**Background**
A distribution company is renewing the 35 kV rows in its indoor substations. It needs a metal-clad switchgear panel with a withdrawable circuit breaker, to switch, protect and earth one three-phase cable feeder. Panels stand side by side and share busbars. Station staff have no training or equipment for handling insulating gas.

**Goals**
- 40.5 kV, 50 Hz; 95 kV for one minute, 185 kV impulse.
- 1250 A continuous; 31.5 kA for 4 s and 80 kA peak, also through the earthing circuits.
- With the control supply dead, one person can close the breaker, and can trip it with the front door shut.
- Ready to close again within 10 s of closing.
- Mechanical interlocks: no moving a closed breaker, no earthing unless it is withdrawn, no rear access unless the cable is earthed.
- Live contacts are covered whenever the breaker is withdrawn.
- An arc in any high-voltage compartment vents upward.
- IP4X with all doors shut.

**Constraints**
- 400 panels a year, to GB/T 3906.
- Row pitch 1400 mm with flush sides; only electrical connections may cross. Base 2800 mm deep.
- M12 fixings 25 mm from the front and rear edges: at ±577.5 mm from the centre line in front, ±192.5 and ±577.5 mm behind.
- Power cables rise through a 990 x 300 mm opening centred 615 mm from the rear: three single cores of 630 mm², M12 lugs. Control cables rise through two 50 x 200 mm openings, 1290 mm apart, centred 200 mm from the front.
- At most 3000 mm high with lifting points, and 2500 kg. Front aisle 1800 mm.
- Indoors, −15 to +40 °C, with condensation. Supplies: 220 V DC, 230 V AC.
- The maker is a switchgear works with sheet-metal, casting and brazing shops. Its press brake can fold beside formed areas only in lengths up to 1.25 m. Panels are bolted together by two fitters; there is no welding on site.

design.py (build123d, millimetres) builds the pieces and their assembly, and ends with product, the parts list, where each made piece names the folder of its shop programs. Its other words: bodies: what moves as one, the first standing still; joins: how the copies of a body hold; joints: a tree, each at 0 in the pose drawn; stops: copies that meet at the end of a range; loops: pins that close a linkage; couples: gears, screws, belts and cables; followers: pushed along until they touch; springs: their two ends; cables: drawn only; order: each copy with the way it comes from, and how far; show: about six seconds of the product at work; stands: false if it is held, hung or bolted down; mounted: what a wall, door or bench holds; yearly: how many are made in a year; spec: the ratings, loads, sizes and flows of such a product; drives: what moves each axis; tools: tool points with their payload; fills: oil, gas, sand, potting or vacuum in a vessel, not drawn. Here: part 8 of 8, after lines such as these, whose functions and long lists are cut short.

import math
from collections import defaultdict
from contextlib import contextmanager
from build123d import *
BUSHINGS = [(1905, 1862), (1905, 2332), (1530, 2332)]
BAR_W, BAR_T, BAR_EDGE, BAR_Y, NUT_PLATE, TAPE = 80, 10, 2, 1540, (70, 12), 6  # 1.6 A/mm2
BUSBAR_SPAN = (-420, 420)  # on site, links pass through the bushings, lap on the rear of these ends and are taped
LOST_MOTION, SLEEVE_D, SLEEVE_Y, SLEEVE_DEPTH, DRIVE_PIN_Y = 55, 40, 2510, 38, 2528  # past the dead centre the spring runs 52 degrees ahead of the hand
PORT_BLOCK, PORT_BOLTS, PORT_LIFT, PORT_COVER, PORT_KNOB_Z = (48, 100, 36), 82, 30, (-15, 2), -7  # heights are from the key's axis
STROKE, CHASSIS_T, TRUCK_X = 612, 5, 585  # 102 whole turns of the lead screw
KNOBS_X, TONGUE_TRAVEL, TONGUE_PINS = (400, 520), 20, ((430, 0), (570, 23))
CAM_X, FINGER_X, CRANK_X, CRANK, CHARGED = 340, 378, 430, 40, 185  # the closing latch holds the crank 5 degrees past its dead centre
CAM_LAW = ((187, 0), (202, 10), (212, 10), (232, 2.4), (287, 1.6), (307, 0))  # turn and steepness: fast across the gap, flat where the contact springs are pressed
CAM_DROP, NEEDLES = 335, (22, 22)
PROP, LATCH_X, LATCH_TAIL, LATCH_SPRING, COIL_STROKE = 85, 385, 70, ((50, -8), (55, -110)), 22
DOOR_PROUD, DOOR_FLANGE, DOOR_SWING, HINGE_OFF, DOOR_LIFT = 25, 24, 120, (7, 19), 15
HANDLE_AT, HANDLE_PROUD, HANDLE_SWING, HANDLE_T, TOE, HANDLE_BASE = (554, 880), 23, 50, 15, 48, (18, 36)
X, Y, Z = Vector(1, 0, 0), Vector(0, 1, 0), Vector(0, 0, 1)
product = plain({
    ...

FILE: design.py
    "show": [{"move": {"port slide": PORT_LIFT}, "seconds": 0.2},
             {"move": {"earthing key": LOST_MOTION}, "seconds": 0.2},
             {"move": {"door handle": HANDLE_SWING, "box lock": 90, "earthing": 90}, "seconds": 0.3},
             {"move": {"breaker door": DOOR_SWING, "meter door": DOOR_SWING}, "seconds": 0.7},
             {"move": {"relay door": DOOR_SWING, "left tongue": TONGUE_TRAVEL, "right tongue": TONGUE_TRAVEL}, "seconds": 0.4},
             {"move": {"withdrawal": 500}, "seconds": 0.7},
             {"move": {"withdrawal": 0}, "seconds": 0.6},
             {"move": {"left tongue": 0, "right tongue": 0, "earthing key": 0}, "seconds": 0.2},
             {"move": {"breaker door": 0, "earthing": 0}, "seconds": 0.6},
             {"move": {"door handle": 0, "port slide": 0}, "seconds": 0.2},
             {"move": {"racking": STROKE}, "seconds": 1},
             {"move": {"charging": CHARGED}, "seconds": 0.5},
             {"move": {"closing coil": COIL_STROKE}, "seconds": 0.2},
             {"move": {"charging": (CAM_LAW[-1][0] + CAM_DROP) / 2}, "seconds": 0.3},
             {"move": {"trip coil": COIL_STROKE}, "seconds": 0.2},
             {"move": {"charging": 360}, "seconds": 0.2},
             {"move": {"closing coil": 0, "trip coil": 0}, "seconds": 0.2}],
    "spec": {"volts": 40500, "amps": 1250, "hz": 50, "ka": 31.5, "bil_kv": 185, "watts_lost": 750, "cooling": "AN", "ip": "IP4X",
             "grams": 1850000,
             "hot": {"Heater-1": 90, "Heater-2": 90},
             "swap": {"pull": -Y, "grip": "Truck handle-1", "release": "left tongue", "live": False, "tools": False},
             "mates": [["Long din rail-1", "DIN rail"], ["Short din rail-1", "DIN rail"], ["Earth bar-1", "bar end 60"],
                       ["Main busbar-1", "bar end 80", (BUSBAR_SPAN[0], BUSHINGS[0][0] + BAR_T / 2, BUSHINGS[0][1]), Y],
                       ["Fixed contact-1", "fixed contact 49"], ["Tulip contact-1", "tulip 49"], ["Feeder termination-1", "lug M12"], ["Rear plain door-1", "22 mm hole"]]},
})
